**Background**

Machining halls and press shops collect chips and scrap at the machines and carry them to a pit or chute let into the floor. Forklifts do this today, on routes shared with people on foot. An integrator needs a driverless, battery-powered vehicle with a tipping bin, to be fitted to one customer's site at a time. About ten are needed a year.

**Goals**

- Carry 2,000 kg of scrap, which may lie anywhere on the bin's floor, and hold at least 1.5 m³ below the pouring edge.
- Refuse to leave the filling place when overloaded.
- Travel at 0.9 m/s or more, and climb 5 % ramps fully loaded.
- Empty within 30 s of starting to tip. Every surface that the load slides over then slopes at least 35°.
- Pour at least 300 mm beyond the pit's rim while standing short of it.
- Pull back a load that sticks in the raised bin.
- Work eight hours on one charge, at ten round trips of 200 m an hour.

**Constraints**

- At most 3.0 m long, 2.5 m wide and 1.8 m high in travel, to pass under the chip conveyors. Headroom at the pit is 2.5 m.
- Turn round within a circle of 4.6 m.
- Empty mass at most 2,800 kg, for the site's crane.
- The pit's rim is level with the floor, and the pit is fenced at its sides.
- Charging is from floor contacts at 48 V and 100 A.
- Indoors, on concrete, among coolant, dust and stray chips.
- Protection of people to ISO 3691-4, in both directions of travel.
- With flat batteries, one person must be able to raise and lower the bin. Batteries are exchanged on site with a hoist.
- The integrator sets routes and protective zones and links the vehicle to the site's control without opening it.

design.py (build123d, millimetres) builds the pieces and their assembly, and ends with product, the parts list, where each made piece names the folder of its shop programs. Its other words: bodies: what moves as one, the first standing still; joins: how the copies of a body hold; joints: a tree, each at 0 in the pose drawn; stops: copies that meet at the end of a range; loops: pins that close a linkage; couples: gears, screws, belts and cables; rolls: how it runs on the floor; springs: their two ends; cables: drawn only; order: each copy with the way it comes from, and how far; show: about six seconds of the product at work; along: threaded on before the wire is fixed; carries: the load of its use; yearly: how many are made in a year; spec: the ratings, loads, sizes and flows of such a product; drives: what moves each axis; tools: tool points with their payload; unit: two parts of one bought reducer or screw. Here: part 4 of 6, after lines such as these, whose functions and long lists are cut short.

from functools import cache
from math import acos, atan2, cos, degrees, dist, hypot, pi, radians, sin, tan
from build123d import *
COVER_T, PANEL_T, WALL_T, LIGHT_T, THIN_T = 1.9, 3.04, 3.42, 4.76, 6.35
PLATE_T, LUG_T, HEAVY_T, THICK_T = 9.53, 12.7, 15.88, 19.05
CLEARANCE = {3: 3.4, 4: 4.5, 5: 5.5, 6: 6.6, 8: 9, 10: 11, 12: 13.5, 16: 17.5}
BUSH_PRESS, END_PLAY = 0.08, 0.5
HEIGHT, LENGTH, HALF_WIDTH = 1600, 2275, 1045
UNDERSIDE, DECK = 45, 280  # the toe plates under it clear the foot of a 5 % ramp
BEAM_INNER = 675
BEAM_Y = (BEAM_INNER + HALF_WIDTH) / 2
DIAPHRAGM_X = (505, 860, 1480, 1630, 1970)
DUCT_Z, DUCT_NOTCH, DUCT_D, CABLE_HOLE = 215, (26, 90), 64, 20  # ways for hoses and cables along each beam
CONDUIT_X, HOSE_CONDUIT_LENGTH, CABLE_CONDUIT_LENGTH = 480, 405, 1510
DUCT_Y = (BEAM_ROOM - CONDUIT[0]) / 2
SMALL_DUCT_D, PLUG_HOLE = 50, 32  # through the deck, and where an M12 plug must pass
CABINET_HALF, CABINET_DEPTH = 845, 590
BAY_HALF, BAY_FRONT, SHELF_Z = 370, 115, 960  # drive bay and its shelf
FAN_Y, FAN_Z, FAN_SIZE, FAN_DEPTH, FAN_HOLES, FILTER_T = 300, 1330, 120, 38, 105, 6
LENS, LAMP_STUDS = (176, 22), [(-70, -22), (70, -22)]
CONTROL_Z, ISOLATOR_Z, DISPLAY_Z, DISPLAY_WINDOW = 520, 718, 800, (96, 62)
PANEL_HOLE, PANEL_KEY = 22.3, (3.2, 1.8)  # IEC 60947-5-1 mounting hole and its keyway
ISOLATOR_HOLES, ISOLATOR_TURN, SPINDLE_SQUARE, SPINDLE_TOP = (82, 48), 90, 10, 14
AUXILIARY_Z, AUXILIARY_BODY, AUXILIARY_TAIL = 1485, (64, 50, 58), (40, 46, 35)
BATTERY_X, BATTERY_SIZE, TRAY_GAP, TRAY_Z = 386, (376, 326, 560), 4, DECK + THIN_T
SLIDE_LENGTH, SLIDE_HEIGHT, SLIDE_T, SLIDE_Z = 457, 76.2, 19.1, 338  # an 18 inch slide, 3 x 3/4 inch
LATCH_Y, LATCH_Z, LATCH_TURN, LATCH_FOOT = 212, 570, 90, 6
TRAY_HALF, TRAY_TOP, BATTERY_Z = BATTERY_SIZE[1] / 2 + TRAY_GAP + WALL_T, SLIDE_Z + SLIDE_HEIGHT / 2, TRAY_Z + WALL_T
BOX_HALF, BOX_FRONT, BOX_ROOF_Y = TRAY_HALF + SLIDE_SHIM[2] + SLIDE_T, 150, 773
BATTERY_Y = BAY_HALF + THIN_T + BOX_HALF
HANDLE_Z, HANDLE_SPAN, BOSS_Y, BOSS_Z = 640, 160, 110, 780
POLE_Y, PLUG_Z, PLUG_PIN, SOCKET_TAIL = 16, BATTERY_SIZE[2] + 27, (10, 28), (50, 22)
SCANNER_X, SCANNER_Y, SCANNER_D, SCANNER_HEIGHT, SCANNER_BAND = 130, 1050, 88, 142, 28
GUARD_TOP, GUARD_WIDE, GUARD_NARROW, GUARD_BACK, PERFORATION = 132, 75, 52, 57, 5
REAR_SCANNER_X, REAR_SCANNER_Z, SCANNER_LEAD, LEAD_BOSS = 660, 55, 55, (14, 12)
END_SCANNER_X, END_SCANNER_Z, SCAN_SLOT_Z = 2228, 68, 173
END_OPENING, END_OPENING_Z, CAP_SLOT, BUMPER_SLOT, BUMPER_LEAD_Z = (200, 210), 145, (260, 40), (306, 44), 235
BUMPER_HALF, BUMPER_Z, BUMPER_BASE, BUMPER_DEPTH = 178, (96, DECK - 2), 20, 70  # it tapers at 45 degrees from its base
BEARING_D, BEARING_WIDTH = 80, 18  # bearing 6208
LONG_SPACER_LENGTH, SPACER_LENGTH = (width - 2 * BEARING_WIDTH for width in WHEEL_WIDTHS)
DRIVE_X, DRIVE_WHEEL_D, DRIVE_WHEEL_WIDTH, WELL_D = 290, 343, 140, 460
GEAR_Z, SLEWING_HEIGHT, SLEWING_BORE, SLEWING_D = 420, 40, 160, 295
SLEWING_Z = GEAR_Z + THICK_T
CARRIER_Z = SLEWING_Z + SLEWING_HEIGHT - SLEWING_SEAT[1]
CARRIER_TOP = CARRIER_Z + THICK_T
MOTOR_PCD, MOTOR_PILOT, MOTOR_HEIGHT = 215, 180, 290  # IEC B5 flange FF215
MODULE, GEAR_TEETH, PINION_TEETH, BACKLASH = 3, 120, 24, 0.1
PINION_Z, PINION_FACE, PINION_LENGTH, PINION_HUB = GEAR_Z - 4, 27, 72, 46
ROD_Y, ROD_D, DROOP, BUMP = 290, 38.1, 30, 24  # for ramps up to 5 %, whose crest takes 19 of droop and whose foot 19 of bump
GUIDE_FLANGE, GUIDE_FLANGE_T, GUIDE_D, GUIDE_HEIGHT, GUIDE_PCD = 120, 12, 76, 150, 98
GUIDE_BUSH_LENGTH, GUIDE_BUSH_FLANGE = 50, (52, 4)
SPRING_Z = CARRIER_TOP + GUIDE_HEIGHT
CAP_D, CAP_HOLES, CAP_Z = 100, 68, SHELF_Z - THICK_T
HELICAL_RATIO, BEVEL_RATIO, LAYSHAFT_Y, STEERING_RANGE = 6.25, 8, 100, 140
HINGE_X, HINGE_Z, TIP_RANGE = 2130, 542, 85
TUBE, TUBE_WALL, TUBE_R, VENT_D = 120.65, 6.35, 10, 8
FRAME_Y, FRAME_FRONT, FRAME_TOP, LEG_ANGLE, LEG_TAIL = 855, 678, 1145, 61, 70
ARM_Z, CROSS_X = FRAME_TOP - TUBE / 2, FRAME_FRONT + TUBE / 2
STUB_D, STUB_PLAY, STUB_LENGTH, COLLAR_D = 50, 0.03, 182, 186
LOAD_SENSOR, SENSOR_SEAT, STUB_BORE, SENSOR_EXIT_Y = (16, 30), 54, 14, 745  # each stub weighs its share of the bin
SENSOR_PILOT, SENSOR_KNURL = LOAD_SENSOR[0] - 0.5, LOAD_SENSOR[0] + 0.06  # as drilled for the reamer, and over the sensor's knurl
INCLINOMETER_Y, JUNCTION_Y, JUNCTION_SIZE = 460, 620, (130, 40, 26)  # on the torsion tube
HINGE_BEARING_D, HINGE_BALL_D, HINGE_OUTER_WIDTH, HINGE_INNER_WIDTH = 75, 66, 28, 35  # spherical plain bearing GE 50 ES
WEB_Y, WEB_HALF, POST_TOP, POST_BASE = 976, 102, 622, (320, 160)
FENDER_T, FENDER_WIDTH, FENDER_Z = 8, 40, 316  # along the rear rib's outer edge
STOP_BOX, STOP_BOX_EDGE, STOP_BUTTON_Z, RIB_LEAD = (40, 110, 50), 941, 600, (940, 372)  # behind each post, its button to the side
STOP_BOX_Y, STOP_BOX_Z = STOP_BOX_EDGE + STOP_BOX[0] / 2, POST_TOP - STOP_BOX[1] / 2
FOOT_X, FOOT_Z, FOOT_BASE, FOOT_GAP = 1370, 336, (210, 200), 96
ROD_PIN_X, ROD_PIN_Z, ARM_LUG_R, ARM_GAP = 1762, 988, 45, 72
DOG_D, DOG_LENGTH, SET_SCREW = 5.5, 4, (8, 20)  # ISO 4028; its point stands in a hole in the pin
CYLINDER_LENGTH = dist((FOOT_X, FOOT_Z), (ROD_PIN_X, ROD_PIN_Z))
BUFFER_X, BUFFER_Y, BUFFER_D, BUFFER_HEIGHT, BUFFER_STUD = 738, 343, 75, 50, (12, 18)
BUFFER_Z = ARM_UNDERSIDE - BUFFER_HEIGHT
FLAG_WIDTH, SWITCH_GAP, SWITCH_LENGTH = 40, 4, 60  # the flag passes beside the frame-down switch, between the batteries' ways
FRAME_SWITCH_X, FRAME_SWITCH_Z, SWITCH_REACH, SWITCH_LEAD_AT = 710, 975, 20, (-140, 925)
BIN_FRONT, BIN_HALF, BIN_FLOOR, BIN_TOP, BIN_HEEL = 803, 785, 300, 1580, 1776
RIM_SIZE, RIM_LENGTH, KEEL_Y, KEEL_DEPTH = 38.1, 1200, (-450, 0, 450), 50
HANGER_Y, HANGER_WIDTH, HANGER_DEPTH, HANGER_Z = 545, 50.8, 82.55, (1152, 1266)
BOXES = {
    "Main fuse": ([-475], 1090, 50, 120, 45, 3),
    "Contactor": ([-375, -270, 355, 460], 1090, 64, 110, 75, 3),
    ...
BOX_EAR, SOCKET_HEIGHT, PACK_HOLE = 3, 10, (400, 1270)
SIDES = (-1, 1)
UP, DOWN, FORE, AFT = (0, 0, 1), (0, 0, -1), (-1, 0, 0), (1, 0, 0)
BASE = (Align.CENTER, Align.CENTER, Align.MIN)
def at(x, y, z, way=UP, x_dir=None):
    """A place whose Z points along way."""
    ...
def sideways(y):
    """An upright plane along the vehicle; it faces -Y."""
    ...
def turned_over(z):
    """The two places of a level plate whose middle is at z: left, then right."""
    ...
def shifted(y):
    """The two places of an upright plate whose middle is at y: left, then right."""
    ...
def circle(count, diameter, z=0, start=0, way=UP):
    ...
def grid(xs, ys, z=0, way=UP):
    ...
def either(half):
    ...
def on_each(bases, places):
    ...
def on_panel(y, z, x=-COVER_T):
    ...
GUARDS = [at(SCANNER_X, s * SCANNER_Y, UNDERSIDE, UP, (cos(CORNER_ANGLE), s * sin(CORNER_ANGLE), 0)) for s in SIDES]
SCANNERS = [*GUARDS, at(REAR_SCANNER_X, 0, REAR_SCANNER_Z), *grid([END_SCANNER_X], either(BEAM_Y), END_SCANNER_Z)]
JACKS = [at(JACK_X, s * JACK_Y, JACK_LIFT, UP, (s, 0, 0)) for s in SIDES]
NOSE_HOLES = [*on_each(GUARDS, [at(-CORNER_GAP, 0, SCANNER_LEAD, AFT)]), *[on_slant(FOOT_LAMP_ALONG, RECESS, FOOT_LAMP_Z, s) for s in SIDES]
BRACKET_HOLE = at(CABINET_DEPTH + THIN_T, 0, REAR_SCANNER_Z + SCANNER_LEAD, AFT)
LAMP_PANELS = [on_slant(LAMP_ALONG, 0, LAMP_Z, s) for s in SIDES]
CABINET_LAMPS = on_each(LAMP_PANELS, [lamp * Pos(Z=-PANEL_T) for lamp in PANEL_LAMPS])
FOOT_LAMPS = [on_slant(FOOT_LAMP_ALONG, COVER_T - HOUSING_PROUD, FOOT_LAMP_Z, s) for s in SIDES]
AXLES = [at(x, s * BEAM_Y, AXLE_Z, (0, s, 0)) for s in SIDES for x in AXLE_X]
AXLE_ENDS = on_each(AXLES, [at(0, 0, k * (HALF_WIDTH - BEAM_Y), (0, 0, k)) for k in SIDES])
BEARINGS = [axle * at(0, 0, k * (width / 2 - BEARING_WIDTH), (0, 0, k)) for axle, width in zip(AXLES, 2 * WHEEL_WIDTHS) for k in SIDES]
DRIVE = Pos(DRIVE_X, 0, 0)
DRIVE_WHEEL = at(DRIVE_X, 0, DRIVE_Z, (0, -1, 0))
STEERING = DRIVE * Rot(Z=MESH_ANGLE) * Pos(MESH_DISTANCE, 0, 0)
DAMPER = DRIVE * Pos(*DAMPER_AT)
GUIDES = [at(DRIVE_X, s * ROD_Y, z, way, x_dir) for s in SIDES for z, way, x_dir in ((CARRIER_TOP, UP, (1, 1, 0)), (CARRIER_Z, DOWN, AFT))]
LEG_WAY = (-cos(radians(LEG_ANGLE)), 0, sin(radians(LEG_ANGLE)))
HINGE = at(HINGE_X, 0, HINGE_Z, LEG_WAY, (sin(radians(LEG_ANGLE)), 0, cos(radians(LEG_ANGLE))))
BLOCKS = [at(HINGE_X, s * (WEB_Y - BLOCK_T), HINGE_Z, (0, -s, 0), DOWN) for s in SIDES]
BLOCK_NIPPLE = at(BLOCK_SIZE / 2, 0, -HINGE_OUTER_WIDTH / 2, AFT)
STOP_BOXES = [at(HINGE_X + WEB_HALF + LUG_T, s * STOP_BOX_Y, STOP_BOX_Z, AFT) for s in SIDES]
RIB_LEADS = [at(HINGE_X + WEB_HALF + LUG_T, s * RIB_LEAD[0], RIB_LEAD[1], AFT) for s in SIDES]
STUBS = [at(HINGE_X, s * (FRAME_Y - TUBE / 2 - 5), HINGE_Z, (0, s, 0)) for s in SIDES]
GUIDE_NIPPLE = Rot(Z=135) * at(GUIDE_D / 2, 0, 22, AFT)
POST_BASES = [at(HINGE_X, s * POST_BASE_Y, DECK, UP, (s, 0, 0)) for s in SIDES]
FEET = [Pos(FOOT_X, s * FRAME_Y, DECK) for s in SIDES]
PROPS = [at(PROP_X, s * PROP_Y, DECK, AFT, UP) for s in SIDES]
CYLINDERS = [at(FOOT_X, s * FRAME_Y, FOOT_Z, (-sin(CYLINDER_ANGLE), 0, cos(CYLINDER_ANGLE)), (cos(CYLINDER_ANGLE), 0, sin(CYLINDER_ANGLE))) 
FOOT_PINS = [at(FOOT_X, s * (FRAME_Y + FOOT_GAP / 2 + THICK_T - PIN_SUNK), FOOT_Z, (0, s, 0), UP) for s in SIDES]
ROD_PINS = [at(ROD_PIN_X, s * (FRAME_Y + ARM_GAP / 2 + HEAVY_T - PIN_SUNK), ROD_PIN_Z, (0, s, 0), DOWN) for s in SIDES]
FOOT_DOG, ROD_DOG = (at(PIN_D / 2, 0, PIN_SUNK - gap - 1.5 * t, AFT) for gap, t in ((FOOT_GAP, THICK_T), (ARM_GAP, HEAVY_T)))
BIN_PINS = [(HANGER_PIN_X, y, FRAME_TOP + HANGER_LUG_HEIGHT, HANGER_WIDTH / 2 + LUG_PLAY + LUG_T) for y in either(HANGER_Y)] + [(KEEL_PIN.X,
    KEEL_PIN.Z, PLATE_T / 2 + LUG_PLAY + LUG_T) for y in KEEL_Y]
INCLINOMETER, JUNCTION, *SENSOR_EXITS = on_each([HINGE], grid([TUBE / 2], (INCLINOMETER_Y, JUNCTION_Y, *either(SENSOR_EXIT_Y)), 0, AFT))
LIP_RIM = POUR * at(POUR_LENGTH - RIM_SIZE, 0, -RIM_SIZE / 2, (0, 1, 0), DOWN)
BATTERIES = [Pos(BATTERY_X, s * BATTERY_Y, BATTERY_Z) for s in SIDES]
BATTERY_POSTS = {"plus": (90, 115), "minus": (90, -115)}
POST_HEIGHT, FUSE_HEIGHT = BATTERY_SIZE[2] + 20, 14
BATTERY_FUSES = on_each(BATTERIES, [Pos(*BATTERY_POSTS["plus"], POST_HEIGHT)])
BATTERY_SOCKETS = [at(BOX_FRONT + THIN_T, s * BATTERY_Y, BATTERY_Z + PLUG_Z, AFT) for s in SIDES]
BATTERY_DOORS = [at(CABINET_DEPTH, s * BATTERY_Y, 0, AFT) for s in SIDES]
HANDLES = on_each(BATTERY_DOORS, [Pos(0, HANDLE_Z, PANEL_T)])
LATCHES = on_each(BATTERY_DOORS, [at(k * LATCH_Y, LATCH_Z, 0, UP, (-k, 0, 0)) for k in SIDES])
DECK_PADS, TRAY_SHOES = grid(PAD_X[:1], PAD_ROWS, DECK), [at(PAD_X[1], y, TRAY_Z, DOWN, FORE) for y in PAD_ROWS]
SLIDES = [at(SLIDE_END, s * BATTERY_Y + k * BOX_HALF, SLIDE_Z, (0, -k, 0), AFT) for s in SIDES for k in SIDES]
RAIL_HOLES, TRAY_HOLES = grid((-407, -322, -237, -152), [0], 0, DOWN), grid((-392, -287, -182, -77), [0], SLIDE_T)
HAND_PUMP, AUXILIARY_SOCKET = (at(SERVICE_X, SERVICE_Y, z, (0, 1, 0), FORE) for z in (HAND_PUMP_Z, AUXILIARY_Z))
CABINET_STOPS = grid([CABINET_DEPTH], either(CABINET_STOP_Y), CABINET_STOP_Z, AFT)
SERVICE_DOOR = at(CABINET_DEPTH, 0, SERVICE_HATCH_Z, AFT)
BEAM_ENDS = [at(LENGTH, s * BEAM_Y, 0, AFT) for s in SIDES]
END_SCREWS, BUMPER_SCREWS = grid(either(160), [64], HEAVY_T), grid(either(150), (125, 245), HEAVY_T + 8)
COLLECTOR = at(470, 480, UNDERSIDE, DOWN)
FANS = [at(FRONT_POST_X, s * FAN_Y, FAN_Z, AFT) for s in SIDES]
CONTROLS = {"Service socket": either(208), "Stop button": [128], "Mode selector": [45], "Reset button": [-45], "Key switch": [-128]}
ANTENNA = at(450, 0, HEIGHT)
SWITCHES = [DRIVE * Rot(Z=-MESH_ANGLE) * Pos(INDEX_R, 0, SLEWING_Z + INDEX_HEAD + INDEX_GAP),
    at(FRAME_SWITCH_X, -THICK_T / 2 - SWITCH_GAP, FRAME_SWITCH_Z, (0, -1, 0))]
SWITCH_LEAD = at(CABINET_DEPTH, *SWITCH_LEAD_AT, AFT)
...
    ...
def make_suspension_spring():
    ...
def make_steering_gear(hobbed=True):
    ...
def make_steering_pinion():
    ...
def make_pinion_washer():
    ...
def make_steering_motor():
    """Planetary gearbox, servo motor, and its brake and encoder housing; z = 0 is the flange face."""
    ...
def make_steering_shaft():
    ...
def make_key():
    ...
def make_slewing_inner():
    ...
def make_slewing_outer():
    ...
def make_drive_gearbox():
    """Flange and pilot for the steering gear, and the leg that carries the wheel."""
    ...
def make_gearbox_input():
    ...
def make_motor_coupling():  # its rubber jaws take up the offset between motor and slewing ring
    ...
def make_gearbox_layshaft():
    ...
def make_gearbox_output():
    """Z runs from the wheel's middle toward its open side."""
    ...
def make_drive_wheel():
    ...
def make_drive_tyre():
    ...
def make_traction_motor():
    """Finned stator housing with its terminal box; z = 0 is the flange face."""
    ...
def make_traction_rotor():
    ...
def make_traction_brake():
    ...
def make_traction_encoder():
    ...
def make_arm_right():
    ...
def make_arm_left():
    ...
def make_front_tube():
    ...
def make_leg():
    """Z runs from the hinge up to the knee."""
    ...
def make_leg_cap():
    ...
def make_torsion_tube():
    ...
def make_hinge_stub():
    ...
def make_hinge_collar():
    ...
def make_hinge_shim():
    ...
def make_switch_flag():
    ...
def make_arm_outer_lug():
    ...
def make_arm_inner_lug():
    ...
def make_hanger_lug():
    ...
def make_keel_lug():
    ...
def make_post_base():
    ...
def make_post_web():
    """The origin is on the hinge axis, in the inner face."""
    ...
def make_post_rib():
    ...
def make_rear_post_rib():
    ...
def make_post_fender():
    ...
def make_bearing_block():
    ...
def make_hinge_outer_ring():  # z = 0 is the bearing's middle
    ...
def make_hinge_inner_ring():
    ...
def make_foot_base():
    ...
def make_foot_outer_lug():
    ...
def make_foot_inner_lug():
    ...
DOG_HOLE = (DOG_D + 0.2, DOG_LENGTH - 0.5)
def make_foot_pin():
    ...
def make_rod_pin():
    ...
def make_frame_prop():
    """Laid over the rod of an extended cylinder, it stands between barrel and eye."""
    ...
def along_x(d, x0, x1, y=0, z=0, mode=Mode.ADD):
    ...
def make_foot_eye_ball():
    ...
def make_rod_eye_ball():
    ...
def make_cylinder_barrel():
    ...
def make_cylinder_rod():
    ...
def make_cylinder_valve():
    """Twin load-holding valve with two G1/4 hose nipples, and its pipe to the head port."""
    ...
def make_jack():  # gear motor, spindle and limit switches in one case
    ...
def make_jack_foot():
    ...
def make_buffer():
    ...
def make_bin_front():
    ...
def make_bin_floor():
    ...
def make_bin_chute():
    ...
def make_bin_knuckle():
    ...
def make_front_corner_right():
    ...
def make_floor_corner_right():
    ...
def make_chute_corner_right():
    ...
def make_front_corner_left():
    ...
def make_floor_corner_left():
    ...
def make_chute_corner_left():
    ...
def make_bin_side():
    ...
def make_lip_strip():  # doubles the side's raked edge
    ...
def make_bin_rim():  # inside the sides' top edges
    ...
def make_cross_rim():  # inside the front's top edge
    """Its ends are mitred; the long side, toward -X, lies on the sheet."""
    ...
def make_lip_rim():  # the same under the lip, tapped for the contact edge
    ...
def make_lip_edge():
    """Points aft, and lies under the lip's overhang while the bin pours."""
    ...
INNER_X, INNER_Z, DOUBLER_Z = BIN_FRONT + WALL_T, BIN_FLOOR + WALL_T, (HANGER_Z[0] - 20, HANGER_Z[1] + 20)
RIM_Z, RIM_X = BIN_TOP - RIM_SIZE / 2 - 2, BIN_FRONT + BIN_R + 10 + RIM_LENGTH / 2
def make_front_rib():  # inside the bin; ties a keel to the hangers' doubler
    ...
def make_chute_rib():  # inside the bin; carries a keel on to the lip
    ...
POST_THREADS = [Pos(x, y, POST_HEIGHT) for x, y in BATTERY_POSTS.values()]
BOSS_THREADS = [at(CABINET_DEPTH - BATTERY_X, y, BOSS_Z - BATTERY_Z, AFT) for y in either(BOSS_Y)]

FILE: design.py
def make_battery():  # twelve sealed cells in a steel case
    length, width, height = BATTERY_SIZE
    with BuildPart() as battery:
        Box(length, width, height - 8, align=BASE)
        with Locations((0, 0, height - 8)):
            with GridLocations(61, 150, 6, 2):
                Box(58, 146, 8, align=BASE)
            with Locations(*BATTERY_POSTS.values()):
                Cylinder(11, 28, align=BASE)
        for y in (-width / 2 + 8, width / 2):  # lifting eyes
            with BuildSketch(sideways(y)):
                with Locations((0, height)):
                    SlotOverall(100, 56, rotation=90)
                with Locations((0, height + 22)):
                    Circle(14, mode=Mode.SUBTRACT)
            extrude(amount=8)
        block((-length / 2, 50 - length / 2), either(32), (height - 8, PLUG_Z + 20))  # plug, with its live contacts sunk in the insulator
        holes(grid([-length / 2], either(POLE_Y), PLUG_Z, FORE), PLUG_PIN[0] + 0.2, PLUG_PIN[1] + 2)
        for y in either(BOSS_Y):
            along_x(28, length / 2, CABINET_DEPTH - BATTERY_X, y, BOSS_Z - BATTERY_Z)
        blind(POST_THREADS, 10, 16)
        holes(BOSS_THREADS, 10, 20)
    return battery.part


def make_battery_socket():  # the battery plugs itself in as its drawer shuts
    face = BATTERY_X - BATTERY_SIZE[0] / 2 - BOX_FRONT - THIN_T - 1
    with BuildPart() as socket:
        block(either(55), either(32), (0, 6))
        block(either(32), either(25), (0, face))
        block(either(SOCKET_TAIL[0] / 2), either(SOCKET_TAIL[0] / 2), (-THIN_T - SOCKET_TAIL[1], 0))
        with Locations(*grid(either(POLE_Y), [0], face)):
            rod(PLUG_PIN[0], 0, PLUG_PIN[1])
        holes(seen_from(BATTERY_SOCKETS[0], "Socket screw"), CLEARANCE[6], 6)
    return socket.part


def make_auxiliary_socket():  # for a charger or a jump battery, behind a sprung lid
    width, height, depth = AUXILIARY_BODY
    with BuildPart() as socket:
        Box(width, height + 46, 6, align=BASE)
        Box(width, height, depth - 6, align=BASE)
        with BuildSketch(Plane.XY.offset(depth - 6)):
            RectangleRounded(width - 4, height - 4, 6)
        extrude(amount=6)
        Box(*AUXILIARY_TAIL, align=(Align.CENTER, Align.CENTER, Align.MAX))
        holes(seen_from(AUXILIARY_SOCKET, "Auxiliary screw"), CLEARANCE[6], 6)
    return socket.part

# A turn latch each side of a drawer
LATCH_BOSS, LATCH_SPINDLE, LATCH_TOE, LATCH_CAM = (28, 18), 18, (39, 54), 40


def make_drawer_latch():
    with BuildPart() as base:
        with BuildSketch():
            SlotOverall(68, LATCH_BOSS[0], rotation=90)
        extrude(amount=LATCH_FOOT)
        rod(LATCH_BOSS[0] - 1, LATCH_FOOT, LATCH_BOSS[1])
        rod(LATCH_SPINDLE + 0.1, 1.5, LATCH_BOSS[1], Mode.SUBTRACT)
        add(sector(11.7, 4.9, 13.1, LATCH_CAM + LATCH_TURN), mode=Mode.SUBTRACT)
        holes(seen_from(LATCHES[0], "Latch screw"), CLEARANCE[6], LATCH_FOOT)
    return base.part


def make_latch_lug():
    arm = LATCH_BOSS[1] + END_PLAY, LATCH_BOSS[1] + 11
    with BuildPart() as lug:
        rod(LATCH_SPINDLE, 2, arm[0])
        add(sector(11.5, 5, 13, LATCH_CAM))
        rod(LATCH_BOSS[0], *arm)
        block((0, LATCH_TOE[1]), either(11), arm)
        block(LATCH_TOE, either(11), (PANEL_T, arm[0]))
        extrude(hexagon(8, arm[1]), amount=-8, mode=Mode.SUBTRACT)
    return lug.part


# The three members of a telescopic slide
SLIDE_X, SLIDE_STEP = (-SLIDE_LENGTH, 0), SLIDE_LENGTH / 2
SLIDE_LUG = 30 - SLIDE_LENGTH, 40 - SLIDE_LENGTH  # a lug in a groove stops each member at both ends
SLIDE_GROOVE = SLIDE_LUG[0], SLIDE_LUG[1] + SLIDE_STEP


def make_slide_rail():
    with BuildPart() as rail:
        block(SLIDE_X, either(SLIDE_HEIGHT / 2), (0, 14))
        block(SLIDE_X, either(33), (6.4, 11.2), Mode.SUBTRACT)
        block(SLIDE_X, either(29), (11.2, 14), Mode.SUBTRACT)
        block(SLIDE_GROOVE, (9, 19), (3.5, 6.4), Mode.SUBTRACT)
        holes(RAIL_HOLES, 6, 7)
    return rail.part


def make_slide_runner():
    with BuildPart() as runner:
        block(SLIDE_X, either(32.9), (6.5, 11.1))
        block(SLIDE_X, either(28.9), (11.1, 17.5))
        block(SLIDE_X, either(24), (9.5, 14.2), Mode.SUBTRACT)
        block(SLIDE_X, either(20), (14.2, 17.5), Mode.SUBTRACT)
        block(SLIDE_LUG, (10, 18), (4, 6.5))
        block(SLIDE_GROOVE, (-19, -9), (6.5, 9.5), Mode.SUBTRACT)
    return runner.part


def make_slide_bar():
    with BuildPart() as bar:
        block(SLIDE_X, either(23.9), (9.6, 14.1))
        block(SLIDE_X, either(19.9), (14.1, SLIDE_T))
        block(SLIDE_LUG, (-18, -10), (7, 9.6))
        block((0, 24), either(8), (12, 17))  # release lever
        holes(TRAY_HOLES, 6, 10)
    return bar.part


HANDLE_THREADS = grid(either(HANDLE_SPAN / 2), [0], 0, DOWN)


def make_drawer_handle():
    with BuildPart() as handle:
        with BuildLine():
            FilletPolyline(*[(k * HANDLE_SPAN / 2, 0, z) for k, z in ((-1, 0), (-1, 40), (1, 40), (1, 0))], radius=18)
        with BuildSketch(Plane((-HANDLE_SPAN / 2, 0, 0))):
            Circle(7)
        sweep()
        holes(HANDLE_THREADS, 6, 13)
    return handle.part


def make_battery_fuse():  # bolted to the plus post
    with BuildPart() as fuse:
        block(either(15), (-50, 15), (0, FUSE_HEIGHT))
        Hole(CLEARANCE[10] / 2)
    return fuse.part


def make_box(name):  # a flange-mounted unit on the backplate
    width, height, depth = BOXES[name][2:5]
    with BuildPart() as box:
        Box(width + 32, height, BOX_EAR, align=BASE)
        with BuildSketch():
            RectangleRounded(width, height, 5)
        extrude(amount=depth)
        if height >= 140:  # cooling ribs
            with Locations((0, 15, depth)):
                with GridLocations(12, 0, int(width / 12) - 1, 1):
                    Box(3, height - 55, 8, align=BASE)
        with Locations(*box_sockets(name)):
            Cylinder(8, SOCKET_HEIGHT, align=BASE)
        holes(box_screws(name), CLEARANCE[5], BOX_EAR)
    return box.part


def make_scanner():
    r, neck = SCANNER_D / 2, SCANNER_HEIGHT - SCANNER_BAND
    with BuildPart() as scanner:
        revolve(half_section([(0, 0), (r, 0), (r, neck - 18), (r - 9, neck - 16), (r - 2, neck), (r - 2, SCANNER_HEIGHT), (0, SCANNER_HEIGHT)]), Axis.Z)
        along_x(LEAD_BOSS[0], -r - LEAD_BOSS[1], 0, 0, SCANNER_LEAD)  # a fixed lead leaves here, and plugs in inside the chassis
        blind(circle(3, 60, 0, 0, DOWN), 5, 12)
    return scanner.part


def make_scanner_band():
    with BuildPart() as ring:
        rod(SCANNER_D, SCANNER_HEIGHT - SCANNER_BAND, SCANNER_HEIGHT - 1)
        rod(SCANNER_D - 4, 0, SCANNER_HEIGHT, Mode.SUBTRACT)
    return ring.part


def make_light_bar():
    """Mounted from behind; z = 0 lies on the sheet."""
    with BuildPart() as bar:
        block(either(LENS[0] / 2 + 3), (-30, LENS[1] / 2 + 3), (-3, 0))
        block(either(LENS[0] / 2), either(LENS[1] / 2), (-12, 2 * PANEL_T + 0.5))
        holes([Pos(x, y) for x, y in LAMP_STUDS], CLEARANCE[4])
    return bar.part


def make_display():
    with BuildPart() as display:
        block(either(68), either(44), (-3, 0))
        block(either(DISPLAY_WINDOW[0] / 2 - 0.4), either(DISPLAY_WINDOW[1] / 2 - 0.4), (-35, 1))
        holes([Pos(x, y) for x, y in DISPLAY_HOLES], CLEARANCE[4])
    return display.part


CONTROL_DEPTH, MUSHROOM = 45, [(0, 0), (14, 0), (14, 6), (17, 8), (17, 13), (11, 17), (0, 18)]


def control_body():
    rod(22, -16, 0)
    rod(20, -CONTROL_DEPTH, -16)
    block(either(PANEL_KEY[0] / 2 - 0.2), (0, PANEL_HOLE / 2 + PANEL_KEY[1] - 0.3), (0.3 - 2 * COVER_T, 0))


def make_stop_button():
    with BuildPart() as button:
        control_body()
        revolve(half_section(MUSHROOM), Axis.Z)
    return button.part


def make_reset_button():
    with BuildPart() as button:
        control_body()
        rod(40, 0, 6)
        rod(26, 6, 9)
    return button.part


def make_mode_selector():
    with BuildPart() as selector:
        control_body()
        rod(29, 0, 9)
        block(either(4), either(14), (9, 24))
    return selector.part


def make_key_switch():
    with BuildPart() as switch:
        control_body()
        rod(29, 0, 5)
        rod(23, 5, 18)
        block(either(1.5), either(9), (18, 22))
    return switch.part


def make_service_socket():
    with BuildPart() as socket:
        control_body()
        with BuildSketch():
            RectangleRounded(30, 34, 4)
        extrude(amount=7)
    return socket.part


def make_stop_box():  # takes its button on either side
    width, height, depth = STOP_BOX
    with BuildPart() as box:
        with BuildSketch():
            RectangleRounded(width, height, 4)
        extrude(amount=depth)
        with Locations(*[head * Pos(Z=10) for head in seen_from(STOP_BOXES[0], "Stop box screw")]):
            CounterBoreHole(CLEARANCE[5] / 2, 5, 10)
    return box.part


def make_rear_stop_button():
    with BuildPart() as button:
        revolve(half_section(MUSHROOM), Axis.Z)
    return button.part


def make_rear_lamp():
    with BuildPart() as lamp:
        rod(36, 0, 14)
        fillet(lamp.edges().sort_by(Axis.Z)[-1], 8)
    return lamp.part


SPINDLE_CAM = 40  # degrees; the cam ends the spindle's turn in a pocket of the switch


def make_isolator():  # on four studs behind the front panel
    back = -2 * COVER_T
    with BuildPart() as isolator:
        block(either(32), either(32), (-102, back))
        block(either(ISOLATOR_HOLES[0] / 2 + 7), either(32), (back - 3, back))
        rod(22, back, 0)
        along_x(16, -44, 44, 0, -87)
        rod(15.1, -50, 0, Mode.SUBTRACT)
        add(sector(20.2, -40.1, -24.9, SPINDLE_CAM + ISOLATOR_TURN), mode=Mode.SUBTRACT)
        with GridLocations(*ISOLATOR_HOLES, 2, 2):
            Hole(CLEARANCE[4] / 2)
    return isolator.part


def make_isolator_spindle():
    with BuildPart() as spindle:
        rod(15, -49.5, 0.5)
        add(sector(20, -40, -25, SPINDLE_CAM))
        block(either(SPINDLE_SQUARE / 2 - 0.03), either(SPINDLE_SQUARE / 2 - 0.03), (0, SPINDLE_TOP))
        holes([Pos(Z=SPINDLE_TOP)], 4, 14)
    return spindle.part


def make_isolator_knob():
    with BuildPart() as knob:
        rod(44, 1, 14)
        block(either(9), either(19), (14, 34))
        block(either(SPINDLE_SQUARE / 2), either(SPINDLE_SQUARE / 2), (0, SPINDLE_TOP), Mode.SUBTRACT)
        with Locations((0, 0, 34)):
            CounterBoreHole(CLEARANCE[4] / 2, 4, 10)
    return knob.part


def make_antenna():
    with BuildPart() as antenna:
        rod(80, 0, 16)
        fillet(antenna.edges().sort_by(Axis.Z)[-1], 8)
        rod(22, -14, 0)
    return antenna.part


def make_fan():
    with BuildPart() as fan:
        Box(FAN_SIZE, FAN_SIZE, FAN_DEPTH, align=BASE)
        Hole(FAN_SIZE / 2 - 3)
        rod(44, 2, FAN_DEPTH)
        with Locations((0, 0, 20)):
            with PolarLocations(39, 7):
                Box(39, 26, 2, rotation=(35, 0, 0))
        with GridLocations(FAN_HOLES, FAN_HOLES, 2, 2):
            Hole(CLEARANCE[4] / 2)
    return fan.part


def make_proximity_switch():  # z = 0 is the sensing face
    with BuildPart() as switch:
        rod(12, 0, SWITCH_LENGTH)
        rod(9, SWITCH_LENGTH, SWITCH_LENGTH + 12)
    return switch.part


def make_index_switch():  # the flush type, in the same barrel
    return make_proximity_switch()


def make_inclinometer():
    with BuildPart() as sensor:
        block(either(28), either(36), (0, BOX_EAR))
        block(either(28), either(20), (0, 26))
        along_x(12, 28, 42, 0, 14)
        holes(grid([0], either(28)), CLEARANCE[5])
    return sensor.part


JUNCTION_SOCKETS = dict(zip(("left sensor", "inclinometer", "lip edge", "trunk", "right sensor"), grid(range(-48, 49, 24), [0], JUNCTION_SIZE[2])))


def make_frame_junction():  # gathers the frame's leads into one across the hinge
    with BuildPart() as junction:
        Box(24, 72, BOX_EAR, align=BASE)
        Box(*JUNCTION_SIZE, align=BASE)
        with Locations(*JUNCTION_SOCKETS.values()):
            Cylinder(8, SOCKET_HEIGHT, align=BASE)
        holes(seen_from(JUNCTION, "Junction screw"), CLEARANCE[5], BOX_EAR)
    return junction.part


def make_bumper():
    base, nose, taper = HEAVY_T + BUMPER_BASE, HEAVY_T + BUMPER_DEPTH, BUMPER_DEPTH - BUMPER_BASE
    half = [(BUMPER_HALF, HEAVY_T), (BUMPER_HALF, base), (BUMPER_HALF - taper, nose)]
    with BuildPart() as bumper:
        with BuildSketch(sideways(BUMPER_Z[1])):
            Polygon(*half, *[(-x, z) for x, z in reversed(half)], align=None)
        extrude(amount=BUMPER_Z[1] - BUMPER_Z[0])
        fillet(bumper.edges().group_by(Axis.Z)[-1], 4)
        with Locations((0, SCAN_SLOT_Z, HEAVY_T)):
            Box(*BUMPER_SLOT, BUMPER_BASE, align=BASE, mode=Mode.SUBTRACT)
        with Locations((0, SCAN_SLOT_Z, base)):
            Box(2 * BUMPER_HALF, BUMPER_SLOT[1], taper, align=BASE, mode=Mode.SUBTRACT)
        holes(BUMPER_SCREWS, CLEARANCE[8])
        with Locations(*BUMPER_SCREWS):
            rod(15, 0, BUMPER_DEPTH, Mode.SUBTRACT)
    return bumper.part


def make_collector():  # two sprung copper shoes in an insulating base
    with BuildPart() as collector:
        Box(200, 90, 10, align=BASE)
        with GridLocations(0, 44, 1, 2):
            Box(140, 24, 25, align=BASE)
        with GridLocations(0, 30, 1, 2):
            Cylinder(8, 20, align=(Align.CENTER, Align.CENTER, Align.MAX))
        holes(seen_from(COLLECTOR, "Collector screw"), CLEARANCE[6], 10)
    return collector.part


def make_grommet(d, t):
    r = d / 2
    with BuildPart() as grommet:
        revolve(half_section([(r - 4, 2), (r + 1.5, 2), (r + 1.5, 0), (r, 0), (r, -t), (r + 1.5, -t), (r + 1.5, -t - 2), (r - 4, -t - 2)]), Axis.Z)
    return grommet.part


# Standard parts

CAP_HEAD = {3: 5.5, 4: 7, 5: 8.5, 6: 10, 8: 13, 10: 16, 12: 18, 16: 24}
BUTTON_HEAD = {4: 7.6, 5: 9.5, 6: 10.5, 8: 14}
HEXAGON = {4: 7, 12: 18, 16: 24, 22: 27}
HEX_KEY = {3: 2.5, 4: 3, 5: 4, 6: 5, 8: 6, 10: 8, 12: 10, 16: 14}


def hexagon(across, z):
    with BuildSketch(Plane.XY.offset(z)) as sketch:
        RegularPolygon(across / 2, 6, major_radius=False)
    return sketch.sketch


@cache
def make_screw(standard, d, length):
    with BuildPart() as screw:
        rod(d, -length, 0)
        if standard == "ISO4017":
            extrude(hexagon(HEXAGON[d], 0), amount=0.625 * d)
        elif standard == "ISO7045":
            rod(5.6, 0, 2.4)
        elif standard == "ISO4762":
            rod(CAP_HEAD[d], 0, d)
            extrude(hexagon(HEX_KEY[d], d), amount=-0.55 * d, mode=Mode.SUBTRACT)
        elif standard == "ISO7380":
            r = BUTTON_HEAD[d] / 2
            revolve(half_section([(0, 0), (r, 0), (r, 0.08 * d), (0.9 * r, 0.22 * d), (0.4 * r, 0.55 * d), (0, 0.55 * d)]), Axis.Z)
            extrude(hexagon(0.55 * d, 0.55 * d), amount=-0.35 * d, mode=Mode.SUBTRACT)
        else:
            revolve(half_section([(0, 0), (1.12 * d, 0), (d / 2, -0.62 * d), (0, -0.62 * d)]), Axis.Z)
            extrude(hexagon(2 * d / 3, 0), amount=-0.4 * d, mode=Mode.SUBTRACT)
    return screw.part


def make_nut(d, height, collar=0):
    with BuildPart() as nut:
        extrude(hexagon(HEXAGON[d], 0), amount=height)
        if collar:
            rod(0.9 * HEXAGON[d], height, height + collar)
        Hole(d / 2)
    return nut.part


def make_clinch_nut():
    with BuildPart() as nut:
        rod(11, 0, 4)
        rod(CLINCH_D, -0.9, 0)
        Hole(3)
    return nut.part


def make_set_screw():
    d, length = SET_SCREW
    with BuildPart() as screw:
        rod(d, DOG_LENGTH - length, 0)
        rod(DOG_D, -length, 0)
        extrude(hexagon(d / 2, 0), amount=-5, mode=Mode.SUBTRACT)
    return screw.part


def make_grease_nipple():
    with BuildPart() as nipple:
        extrude(hexagon(7, 0), amount=3)
        revolve(half_section([(0, -6), (3, -6), (3, 3), (2, 5), (3.25, 7.5), (2, 10), (0, 10)]), Axis.Z)
    return nipple.part


def make_gland():
    with BuildPart() as gland:
        rod(GLAND_THREAD[0], -8, 0)
        extrude(hexagon(19, 0), amount=3.5)
        revolve(half_section([(0, 3.5), (7.6, 3.5), (7.6, 5.5), (10.6, 5.5), (10.6, 19), (7.6, 25), (0, 25)]), Axis.Z)
        Hole(3.5)
    return gland.part


def make_sleeve(d, length, bore=0):
    """A stud, dowel, standoff, ring or round sensor."""
    with BuildPart() as sleeve:
        rod(d, 0, length)
        if bore:
            Hole(bore / 2)
    return sleeve.part


# Where the copies stand

PINION = STEERING * Pos(Z=PINION_Z) * Rot(Z=180 / PINION_TEETH)
LEGS = [Pos(Y=s * FRAME_Y) * HINGE for s in SIDES]
BIN_NUTS = [bolt * at(0, 0, -2 * half, DOWN) for bolt, (*_, half) in zip(SCREWS["Bin bolt"][3] + SCREWS["Keel bolt"][3], BIN_PINS)]
CONTROL_PLACES = {name: [on_panel(y, CONTROL_Z) for y in ys] for name, ys in CONTROLS.items()}
BUFFERS = grid([BUFFER_X], either(BUFFER_Y), BUFFER_Z)
SET_SCREW_TOP = Pos(Z=SET_SCREW[1] - DOG_HOLE[1])
HINGE_BEARINGS = on_each(BLOCKS, [Pos(Z=-HINGE_OUTER_WIDTH / 2)])
SHORT_STUDS = [*HOUSING_STUDS, *DISPLAY_STUDS, *ISOLATOR_STUDS]
SIDE_SPACERS = [bearing * Pos(Z=BEARING_WIDTH) for bearing in BEARINGS]


def lug_at(x, y, z, x_dir=AFT):
    return at(x, y, z, (0, -1, 0), x_dir)


PLACES = {
    "Beam top": turned_over(DECK - PLATE_T / 2),
    "Beam bottom": turned_over(UNDERSIDE + THIN_T / 2),
    "Beam outer plate": shifted(HALF_WIDTH - PLATE_T / 2),
    "Beam inner plate": shifted(BEAM_INNER + PLATE_T / 2),
    "Diaphragm": [at(x, s * BEAM_Y, 0, AFT) for s in SIDES for x in DIAPHRAGM_X],
    "Hose conduit": grid([CONDUIT_X], either(BEAM_Y - DUCT_Y), DUCT_Z),
    "Cable conduit": grid([CONDUIT_X], either(BEAM_Y + DUCT_Y), DUCT_Z),
    "Beam end plate": BEAM_ENDS,
    "Foot pad": [foot * Pos(Z=-PLATE_T - THICK_T) for foot in FEET],
    "Post pad": [base * Pos(Z=-PLATE_T - THICK_T) for base in POST_BASES],
    "Corner gusset": gusset_places(),
    "Rest bracket": [Pos(Y=y) for y in either(BAY_HALF + THIN_T / 2)],
    "Buffer seat": BUFFERS,
    "Buffer": BUFFERS,
    "Beam grommet": [*RISERS, *HOSE_EXITS],
    "Deck grommet": CABLE_WAYS,
    "Clinch nut": CLINCH_NUTS,
    "Control nut": [screw * at(0, 0, -2 * COVER_T, DOWN) for screw in SCREWS["Control screw"][3]],
    "Fan nut": [screw * at(0, 0, -FAN_DEPTH - COVER_T, DOWN) for screw in SCREWS["Fan screw"][3]],
    "Grease nipple": [*on_each(GUIDES, [GUIDE_NIPPLE]), *on_each(BLOCKS, [BLOCK_NIPPLE])],
    "Nose grommet": NOSE_HOLES,
    "Lamp panel": LAMP_PANELS,
    "Light bar": [*CABINET_LAMPS, *FOOT_LAMPS],
    "Lamp stud": PANEL_STUDS,
    "Short stud": SHORT_STUDS,
    "Stud nut": [*[stud * Pos(Z=2 * PANEL_T + 3) for stud in PANEL_STUDS], *[stud * Pos(Z=COVER_T + 3) for stud in SHORT_STUDS]],
    "Battery door": BATTERY_DOORS,
    "Battery tray": [Pos(Y=y) for y in either(BATTERY_Y)],
    "Drawer handle": HANDLES,
    "Slide rail": SLIDES,
    "Slide runner": SLIDES,
    "Slide bar": SLIDES,
    "Slide shim": on_each(SLIDES, [Pos(Z=SLIDE_T)]),
    "Deck pad": DECK_PADS,
    "Tray shoe": TRAY_SHOES,
    "Drawer latch": LATCHES,
    "Latch lug": LATCHES,
    "End cap": BEAM_ENDS,
    "Scanner shelf": SCANNERS[3:],
    "Jack": JACKS,
    "Jack foot": JACKS,
    "Bumper": BEAM_ENDS,
    "Toe plate": turned_over(UNDERSIDE - THIN_T / 2),
    "Scanner guard": GUARDS,
    "Guard collar": [guard * Pos(Z=GUARD_TOP - UNDERSIDE) for guard in GUARDS],
    "Scanner": SCANNERS,
    "Scanner band": SCANNERS,
    "Axle": AXLES,
    "Axle keeper": AXLE_ENDS,
    "Long spacer": [axle * Pos(Z=-LONG_SPACER_LENGTH / 2) for axle in AXLES[::2]],
    "Bearing spacer": [axle * Pos(Z=-SPACER_LENGTH / 2) for axle in AXLES[1::2]],
    "Short spacer": SIDE_SPACERS[:2] + SIDE_SPACERS[4:6],
    "Side spacer": SIDE_SPACERS[2:4] + SIDE_SPACERS[6:],
    "Omni wheel": AXLES[::2],
    "Omni roller": on_each(AXLES[::2], ROLLERS),
    "Load wheel": AXLES[1::2],
    "Load tyre": AXLES[1::2],
    "Bearing inner ring": BEARINGS,
    "Bearing outer ring": BEARINGS,
    "Guide housing": GUIDES,
    "Guide bush": [guide * Pos(Z=GUIDE_HEIGHT) for guide in GUIDES],
    "Guide rod": grid([DRIVE_X], either(ROD_Y), DECK),
    "Droop stop": grid([DRIVE_X], either(ROD_Y), DECK),
    "Spring cap": grid([DRIVE_X], either(ROD_Y), CAP_Z),
    "Bump stop": grid([DRIVE_X], either(ROD_Y), CAP_Z, DOWN),
    "Bump buffer": grid([DRIVE_X], either(ROD_Y), SPRING_Z + GUIDE_BUSH_FLANGE[1]),
    "Suspension spring": grid([DRIVE_X], either(ROD_Y), SPRING_Z),
    "Leg": LEGS,
    "Leg cap": [leg * Pos(Z=-LEG_TAIL) for leg in LEGS],
    "Hinge stub": STUBS,
    "Load sensor": on_each(STUBS, [Pos(Z=STUB_LENGTH - SENSOR_SEAT)]),
    "Tube grommet": SENSOR_EXITS,
    "Hinge collar": [at(HINGE_X, s * (FRAME_Y + TUBE / 2), HINGE_Z, (0, s, 0)) for s in SIDES],
    "Hinge shim": [at(HINGE_X, s * (FRAME_Y + TUBE / 2 + HEAVY_T), HINGE_Z, (0, s, 0)) for s in SIDES],
    "Arm outer lug": [lug_at(ROD_PIN_X, s * (FRAME_Y + (ARM_GAP + HEAVY_T) / 2), ROD_PIN_Z) for s in SIDES],
    "Arm inner lug": [lug_at(ROD_PIN_X, s * (FRAME_Y - (ARM_GAP + HEAVY_T) / 2), ROD_PIN_Z) for s in SIDES],
    "Hanger lug": [lug_at(x, y + k * (half - LUG_T / 2), z) for x, y, z, half in BIN_PINS[:2] for k in SIDES],
    "Keel lug": [lug_at(x, y + k * (half - LUG_T / 2), z, LEG_WAY) for x, y, z, half in BIN_PINS[2:] for k in SIDES],
    "Post base": POST_BASES,
    "Post web": [at(HINGE_X, s * WEB_Y, HINGE_Z, (0, -s, 0), (s, 0, 0)) for s in SIDES],
    "Post rib": [at(HINGE_X - WEB_HALF - LUG_T / 2, 0, 0, UP, (s, 0, 0)) for s in SIDES],
    "Rear post rib": [at(HINGE_X + WEB_HALF + LUG_T / 2, 0, 0, UP, (s, 0, 0)) for s in SIDES],
    "Post fender": [at(HINGE_X + WEB_HALF + LUG_T + FENDER_T / 2, 0, 0, UP, (s, 0, 0)) for s in SIDES],
    "Stop box": STOP_BOXES,
    "Rear stop button": [box * at(s * STOP_BOX[0] / 2, STOP_BUTTON_Z - STOP_BOX_Z, STOP_BOX[2] - 20, (s, 0, 0)) for box, s in zip(STOP_BOXES, SIDES)],
    "Rear lamp": on_each(STOP_BOXES, [Pos(0, -14, STOP_BOX[2])]),
    "Rib grommet": RIB_LEADS,
    "Cabinet stop button": CABINET_STOPS,
    "Stop nut": on_each(CABINET_STOPS, [at(0, 0, -THIN_T, DOWN)]),
    "Gland": on_each(POST_BASES, [Pos(Z=HEAVY_T)]),
    "Bearing block": BLOCKS,
    "Hinge outer ring": HINGE_BEARINGS,
    "Hinge inner ring": HINGE_BEARINGS,
    "Block dowel": BLOCK_DOWELS,
    "Dowel": DOWELS,
    "Foot base": FEET,
    "Foot outer lug": [lug_at(FOOT_X, s * (FRAME_Y + (FOOT_GAP + THICK_T) / 2), FOOT_Z) for s in SIDES],
    "Foot inner lug": [lug_at(FOOT_X, s * (FRAME_Y - (FOOT_GAP + THICK_T) / 2), FOOT_Z) for s in SIDES],
    "Foot pin": FOOT_PINS,
    "Rod pin": ROD_PINS,
    "Frame prop": PROPS,
    "Set screw": [*on_each(FOOT_PINS, [FOOT_DOG * SET_SCREW_TOP]), *on_each(ROD_PINS, [ROD_DOG * SET_SCREW_TOP])],
    "Cylinder barrel": CYLINDERS,
    "Cylinder rod": CYLINDERS,
    "Foot eye ball": on_each(CYLINDERS, [Rot(X=90)]),
    "Rod eye ball": on_each(CYLINDERS, [Pos(X=CYLINDER_LENGTH) * Rot(X=90)]),
    "Cylinder valve": CYLINDERS,
    "Bin side": shifted(BIN_HALF - WALL_T / 2),
    "Lip strip": shifted(BIN_HALF + LIGHT_T / 2),
    "Bin rim": [at(RIM_X, y, RIM_Z, AFT) for y in either(BIN_HALF - WALL_T - RIM_SIZE / 2)],
    "Cross rim": [at(INNER_X + RIM_SIZE / 2, 0, RIM_Z, (0, 1, 0))],
    **{name: [Pos(Y=y) for y in KEEL_Y] for name in ("Bin keel", "Front rib", "Chute rib")},
    "Bin hanger": [Pos(Y=y) for y in either(HANGER_Y)],
    "Bin nut": BIN_NUTS,
    "Battery": BATTERIES,
    "Battery fuse": BATTERY_FUSES,
    "Battery socket": BATTERY_SOCKETS,
    "Fan": FANS,
    "Standoff": STANDOFFS,
    "Index switch": SWITCHES[:1],
    "Proximity switch": SWITCHES[1:],
    "Switch nut": [
        *[SWITCHES[0] * Pos(Z=z - SWITCHES[0].position.Z) for z in (CARRIER_TOP, CARRIER_Z - 6)],
        *[SWITCHES[1] * Pos(Z=SWITCH_REACH + z) for z in (-6, THIN_T)],
    ],
    "Panel nut": [*[place * at(0, 0, -2 * COVER_T, DOWN) for places in CONTROL_PLACES.values() for place in places], ANTENNA * at(0, 0, -COVER_T, DOWN)],
    **CONTROL_PLACES,
    **{name: box_places(name) for name in BOXES},
    **{name: screw[3] for name, screw in SCREWS.items()},
}


def placed(name, piece):
    return [place * piece for place in PLACES[name]]


def screws(name):
    return placed(name, make_screw(*SCREWS[name][:3]))


if __name__ == "__main__":
    assembly = Compound(children=[
        *placed("Beam top", make_beam_top()),  # Beam top
        *placed("Beam bottom", make_beam_bottom()),  # Beam bottom
        *placed("Beam outer plate", make_beam_outer_plate()),  # Beam outer plate
        *placed("Beam inner plate", make_beam_inner_plate()),  # Beam inner plate

        *placed("Diaphragm", make_diaphragm()),  # Diaphragm
        *placed("Hose conduit", make_hose_conduit()),  # Hose conduit
        *placed("Cable conduit", make_cable_conduit()),  # Cable conduit
        *placed("Beam end plate", make_beam_end_plate()),  # Beam end plate
        *placed("Foot pad", make_foot_pad()),  # Foot pad
        *placed("Post pad", make_post_pad()),  # Post pad
        Location() * make_deck(),  # Deck-1
        *placed("Deck pad", make_deck_pad()),  # Deck pad
        Location() * make_floor(),  # Floor-1
        Location() * make_front_plate(),  # Front plate-1
        Location() * make_bulkhead(),  # Bulkhead-1
        Location() * make_nose_left(),  # Nose left-1
        Location() * make_nose_right(),  # Nose right-1
        *placed("Corner gusset", make_corner_gusset()),  # Corner gusset
        Location() * make_front_post_left(),  # Front post left-1
        Location() * make_front_post_right(),  # Front post right-1
        Location() * make_rear_post_left(),  # Rear post left-1
        Location() * make_rear_post_right(),  # Rear post right-1
        Location() * make_service_plate(),  # Service plate-1
        Location() * make_bay_wall_left(),  # Bay wall left-1
        Location() * make_bay_wall_right(),  # Bay wall right-1
        Location() * make_battery_wall_left(),  # Battery wall left-1
        Location() * make_battery_wall_right(),  # Battery wall right-1
        Location() * make_roof_frame(),  # Roof frame-1
        *placed("Rest bracket", make_rest_bracket()),  # Rest bracket
        *placed("Buffer seat", make_buffer_seat()),  # Buffer seat
        *placed("Buffer", make_buffer()),  # Buffer
        SWITCHES[1] * make_switch_bracket(),  # Switch bracket-1
        *placed("Beam grommet", make_grommet(DUCT_D, PLATE_T)),  # Beam grommet
        *placed("Deck grommet", make_grommet(SMALL_DUCT_D, HEAVY_T)),  # Deck grommet
        *placed("Nose grommet", make_grommet(PLUG_HOLE, WALL_T)),  # Nose grommet
        BRACKET_HOLE * make_grommet(PLUG_HOLE, 2 * THIN_T),  # Bracket grommet-1
        SWITCH_LEAD * make_grommet(PLUG_HOLE, THIN_T),  # Switch grommet-1
        Location() * make_roof(),  # Roof-1
        Location() * make_brow(),  # Brow-1
        Location() * make_side_panel_left(),  # Side panel left-1
        Location() * make_side_panel_right(),  # Side panel right-1
        Location() * make_hood(),  # Hood-1
        Location() * make_front_panel(),  # Front panel-1
        Location() * make_skirt(),  # Skirt-1
        Location() * make_control_plate(),  # Control plate-1
        *placed("Lamp panel", make_lamp_panel()),  # Lamp panel
        Location() * make_shoulder_left(),  # Shoulder left-1
        Location() * make_shoulder_right(),  # Shoulder right-1
        Location() * make_shoulder_top_left(),  # Shoulder top left-1
        Location() * make_shoulder_top_right(),  # Shoulder top right-1
        *placed("Battery door", make_battery_door()),  # Battery door
        *placed("Battery tray", make_battery_tray()),  # Battery tray
        *placed("Tray shoe", make_tray_shoe()),  # Tray shoe
        *placed("Drawer handle", make_drawer_handle()),  # Drawer handle
        *placed("Slide rail", make_slide_rail()),  # Slide rail
        *placed("Slide runner", make_slide_runner()),  # Slide runner
        *placed("Slide bar", make_slide_bar()),  # Slide bar
        *placed("Slide shim", make_slide_shim()),  # Slide shim
        *placed("Drawer latch", make_drawer_latch()),  # Drawer latch
        *placed("Latch lug", make_latch_lug()),  # Latch lug
        SERVICE_DOOR * make_service_door(),  # Service door-1
        *placed("End cap", make_end_cap()),  # End cap
        *placed("Scanner shelf", make_scanner_shelf()),  # Scanner shelf
        *placed("Jack", make_jack()),  # Jack
        *placed("Jack foot", make_jack_foot()),  # Jack foot
        *placed("Bumper", make_bumper()),  # Bumper
        *placed("Toe plate", make_toe_plate()),  # Toe plate
        *placed("Scanner guard", make_scanner_guard()),  # Scanner guard
        *placed("Guard collar", make_guard_collar()),  # Guard collar
        Location() * make_light_housing_left(),  # Light housing left-1
        Location() * make_light_housing_right(),  # Light housing right-1
        Location() * make_scanner_bracket(),  # Scanner bracket-1
        *placed("Scanner", make_scanner()),  # Scanner
        *placed("Scanner band", make_scanner_band()),  # Scanner band
        *placed("Light bar", make_light_bar()),  # Light bar
        *placed("Axle", make_axle()),  # Axle
        *placed("Axle keeper", make_axle_keeper()),  # Axle keeper
        *placed("Bearing spacer", make_bearing_spacer()),  # Bearing spacer
        *placed("Side spacer", make_side_spacer()),  # Side spacer
        *placed("Long spacer", make_long_spacer()),  # Long spacer
        *placed("Short spacer", make_short_spacer()),  # Short spacer
        *placed("Omni wheel", make_omni_wheel()),  # Omni wheel
        *placed("Omni roller", make_omni_roller()),  # Omni roller
        *placed("Load wheel", make_load_wheel()),  # Load wheel
        *placed("Load tyre", make_load_tyre()),  # Load tyre
        *placed("Bearing inner ring", make_bearing_inner()),  # Bearing inner ring
        *placed("Bearing outer ring", make_bearing_outer()),  # Bearing outer ring
        DRIVE * make_carrier_plate(),  # Carrier plate-1
        *placed("Guide housing", make_guide_housing()),  # Guide housing
        *placed("Guide bush", make_guide_bush()),  # Guide bush
        *placed("Guide rod", make_guide_rod()),  # Guide rod
        *placed("Droop stop", make_droop_stop()),  # Droop stop
        *placed("Bump stop", make_bump_stop()),  # Bump stop
        *placed("Bump buffer", make_bump_buffer()),  # Bump buffer
        DAMPER * Pos(Z=CARRIER_TOP) * make_damper(),  # Damper-1
        DAMPER * Pos(Z=DECK) * make_damper_rod(),  # Damper rod-1
        *placed("Spring cap", make_spring_cap()),  # Spring cap
        *placed("Suspension spring", make_suspension_spring()),  # Suspension spring
        Location() * make_shelf(),  # Shelf-1
        DRIVE * Pos(Z=SLEWING_Z) * make_slewing_outer(),  # Slewing outer ring-1
        DRIVE * Pos(Z=SLEWING_Z) * make_slewing_inner(),  # Slewing inner ring-1
        DRIVE * Pos(Z=GEAR_Z) * make_steering_gear(),  # Steering gear-1
        PINION * make_steering_pinion(),  # Steering pinion-1
        PINION * make_steering_shaft(),  # Steering shaft-1
        PINION * make_key(),  # Key-1
        PINION * make_pinion_washer(),  # Pinion washer-1
        STEERING * Pos(Z=CARRIER_TOP) * make_steering_motor(),  # Steering motor-1
        DRIVE * make_drive_gearbox(),  # Drive gearbox-1
        DRIVE * make_gearbox_input(),  # Gearbox input-1
        DRIVE * make_motor_coupling(),  # Motor coupling-1
        DRIVE * Pos(Y=LAYSHAFT_Y) * make_gearbox_layshaft(),  # Gearbox layshaft-1
        DRIVE_WHEEL * make_gearbox_output(),  # Gearbox output-1
        DRIVE_WHEEL * make_drive_wheel(),  # Drive wheel-1
        DRIVE_WHEEL * make_drive_tyre(),  # Drive tyre-1
        DRIVE * Pos(Z=CARRIER_TOP) * make_traction_motor(),  # Traction motor-1
        DRIVE * Pos(Z=CARRIER_TOP) * make_traction_rotor(),  # Traction rotor-1
        DRIVE * Pos(Z=CARRIER_TOP + MOTOR_HEIGHT) * make_traction_brake(),  # Traction brake-1
        DRIVE * Pos(Z=CARRIER_TOP + MOTOR_HEIGHT + 55) * make_traction_encoder(),  # Traction encoder-1
        Location() * make_arm_left(),  # Arm left-1
        Location() * make_arm_right(),  # Arm right-1
        Location((CROSS_X, 0, ARM_Z)) * make_front_tube(),  # Front tube-1
        *placed("Leg", make_leg()),  # Leg
        *placed("Leg cap", make_leg_cap()),  # Leg cap
        HINGE * make_torsion_tube(),  # Torsion tube-1
        *placed("Hinge stub", make_hinge_stub()),  # Hinge stub
        *placed("Load sensor", make_sleeve(SENSOR_KNURL, LOAD_SENSOR[1])),  # Load sensor
        *placed("Tube grommet", make_grommet(CABLE_HOLE, TUBE_WALL)),  # Tube grommet
        *placed("Hinge collar", make_hinge_collar()),  # Hinge collar
        *placed("Hinge shim", make_hinge_shim()),  # Hinge shim
        Location() * make_switch_flag(),  # Switch flag-1
        *placed("Arm outer lug", make_arm_outer_lug()),  # Arm outer lug
        *placed("Arm inner lug", make_arm_inner_lug()),  # Arm inner lug
        *placed("Hanger lug", make_hanger_lug()),  # Hanger lug
        *placed("Keel lug", make_keel_lug()),  # Keel lug
        INCLINOMETER * make_inclinometer(),  # Inclinometer-1
        JUNCTION * make_frame_junction(),  # Frame junction-1
        *placed("Post base", make_post_base()),  # Post base
        *placed("Post web", make_post_web()),  # Post web
        *placed("Post rib", make_post_rib()),  # Post rib
        *placed("Rear post rib", make_rear_post_rib()),  # Rear post rib
        *placed("Post fender", make_post_fender()),  # Post fender
        *placed("Stop box", make_stop_box()),  # Stop box
        *placed("Rear stop button", make_rear_stop_button()),  # Rear stop button
        *placed("Rear lamp", make_rear_lamp()),  # Rear lamp
        *placed("Rib grommet", make_grommet(PLUG_HOLE, LUG_T)),  # Rib grommet
        *placed("Bearing block", make_bearing_block()),  # Bearing block
        *placed("Hinge outer ring", make_hinge_outer_ring()),  # Hinge outer ring
        *placed("Hinge inner ring", make_hinge_inner_ring()),  # Hinge inner ring
        *placed("Block dowel", make_sleeve(DOWEL_D, DOWEL_LENGTH)),  # Block dowel
        *placed("Dowel", make_sleeve(DOWEL_D, DOWEL_LENGTH)),  # Dowel
        *placed("Foot base", make_foot_base()),  # Foot base
        *placed("Foot outer lug", make_foot_outer_lug()),  # Foot outer lug
        *placed("Foot inner lug", make_foot_inner_lug()),  # Foot inner lug
        *placed("Foot pin", make_foot_pin()),  # Foot pin
        *placed("Rod pin", make_rod_pin()),  # Rod pin
        *placed("Frame prop", make_frame_prop()),  # Frame prop
        *placed("Set screw", make_set_screw()),  # Set screw
        *placed("Grease nipple", make_grease_nipple()),  # Grease nipple
        *placed("Gland", make_gland()),  # Gland
        *placed("Cylinder barrel", make_cylinder_barrel()),  # Cylinder barrel
        *placed("Cylinder rod", make_cylinder_rod()),  # Cylinder rod
        *placed("Foot eye ball", make_foot_eye_ball()),  # Foot eye ball
        *placed("Rod eye ball", make_rod_eye_ball()),  # Rod eye ball
        *placed("Cylinder valve", make_cylinder_valve()),  # Cylinder valve
        Location() * make_bin_front(),  # Bin front-1
        Location() * make_bin_knuckle(),  # Bin knuckle-1
        Location() * make_bin_floor(),  # Bin floor-1
        Location() * make_bin_chute(),  # Bin chute-1
        Location() * make_front_corner_left(),  # Front corner left-1
        Location() * make_front_corner_right(),  # Front corner right-1
        Location() * make_floor_corner_left(),  # Floor corner left-1
        Location() * make_floor_corner_right(),  # Floor corner right-1
        Location() * make_chute_corner_left(),  # Chute corner left-1
        Location() * make_chute_corner_right(),  # Chute corner right-1
        *placed("Bin side", make_bin_side()),  # Bin side
        *placed("Lip strip", make_lip_strip()),  # Lip strip
        *placed("Bin rim", make_bin_rim()),  # Bin rim
        *placed("Cross rim", make_cross_rim()),  # Cross rim
        LIP_RIM * make_lip_rim(),  # Lip rim-1
        Location() * make_lip_edge(),  # Lip edge-1
        *placed("Front rib", make_front_rib()),  # Front rib
        *placed("Chute rib", make_chute_rib()),  # Chute rib
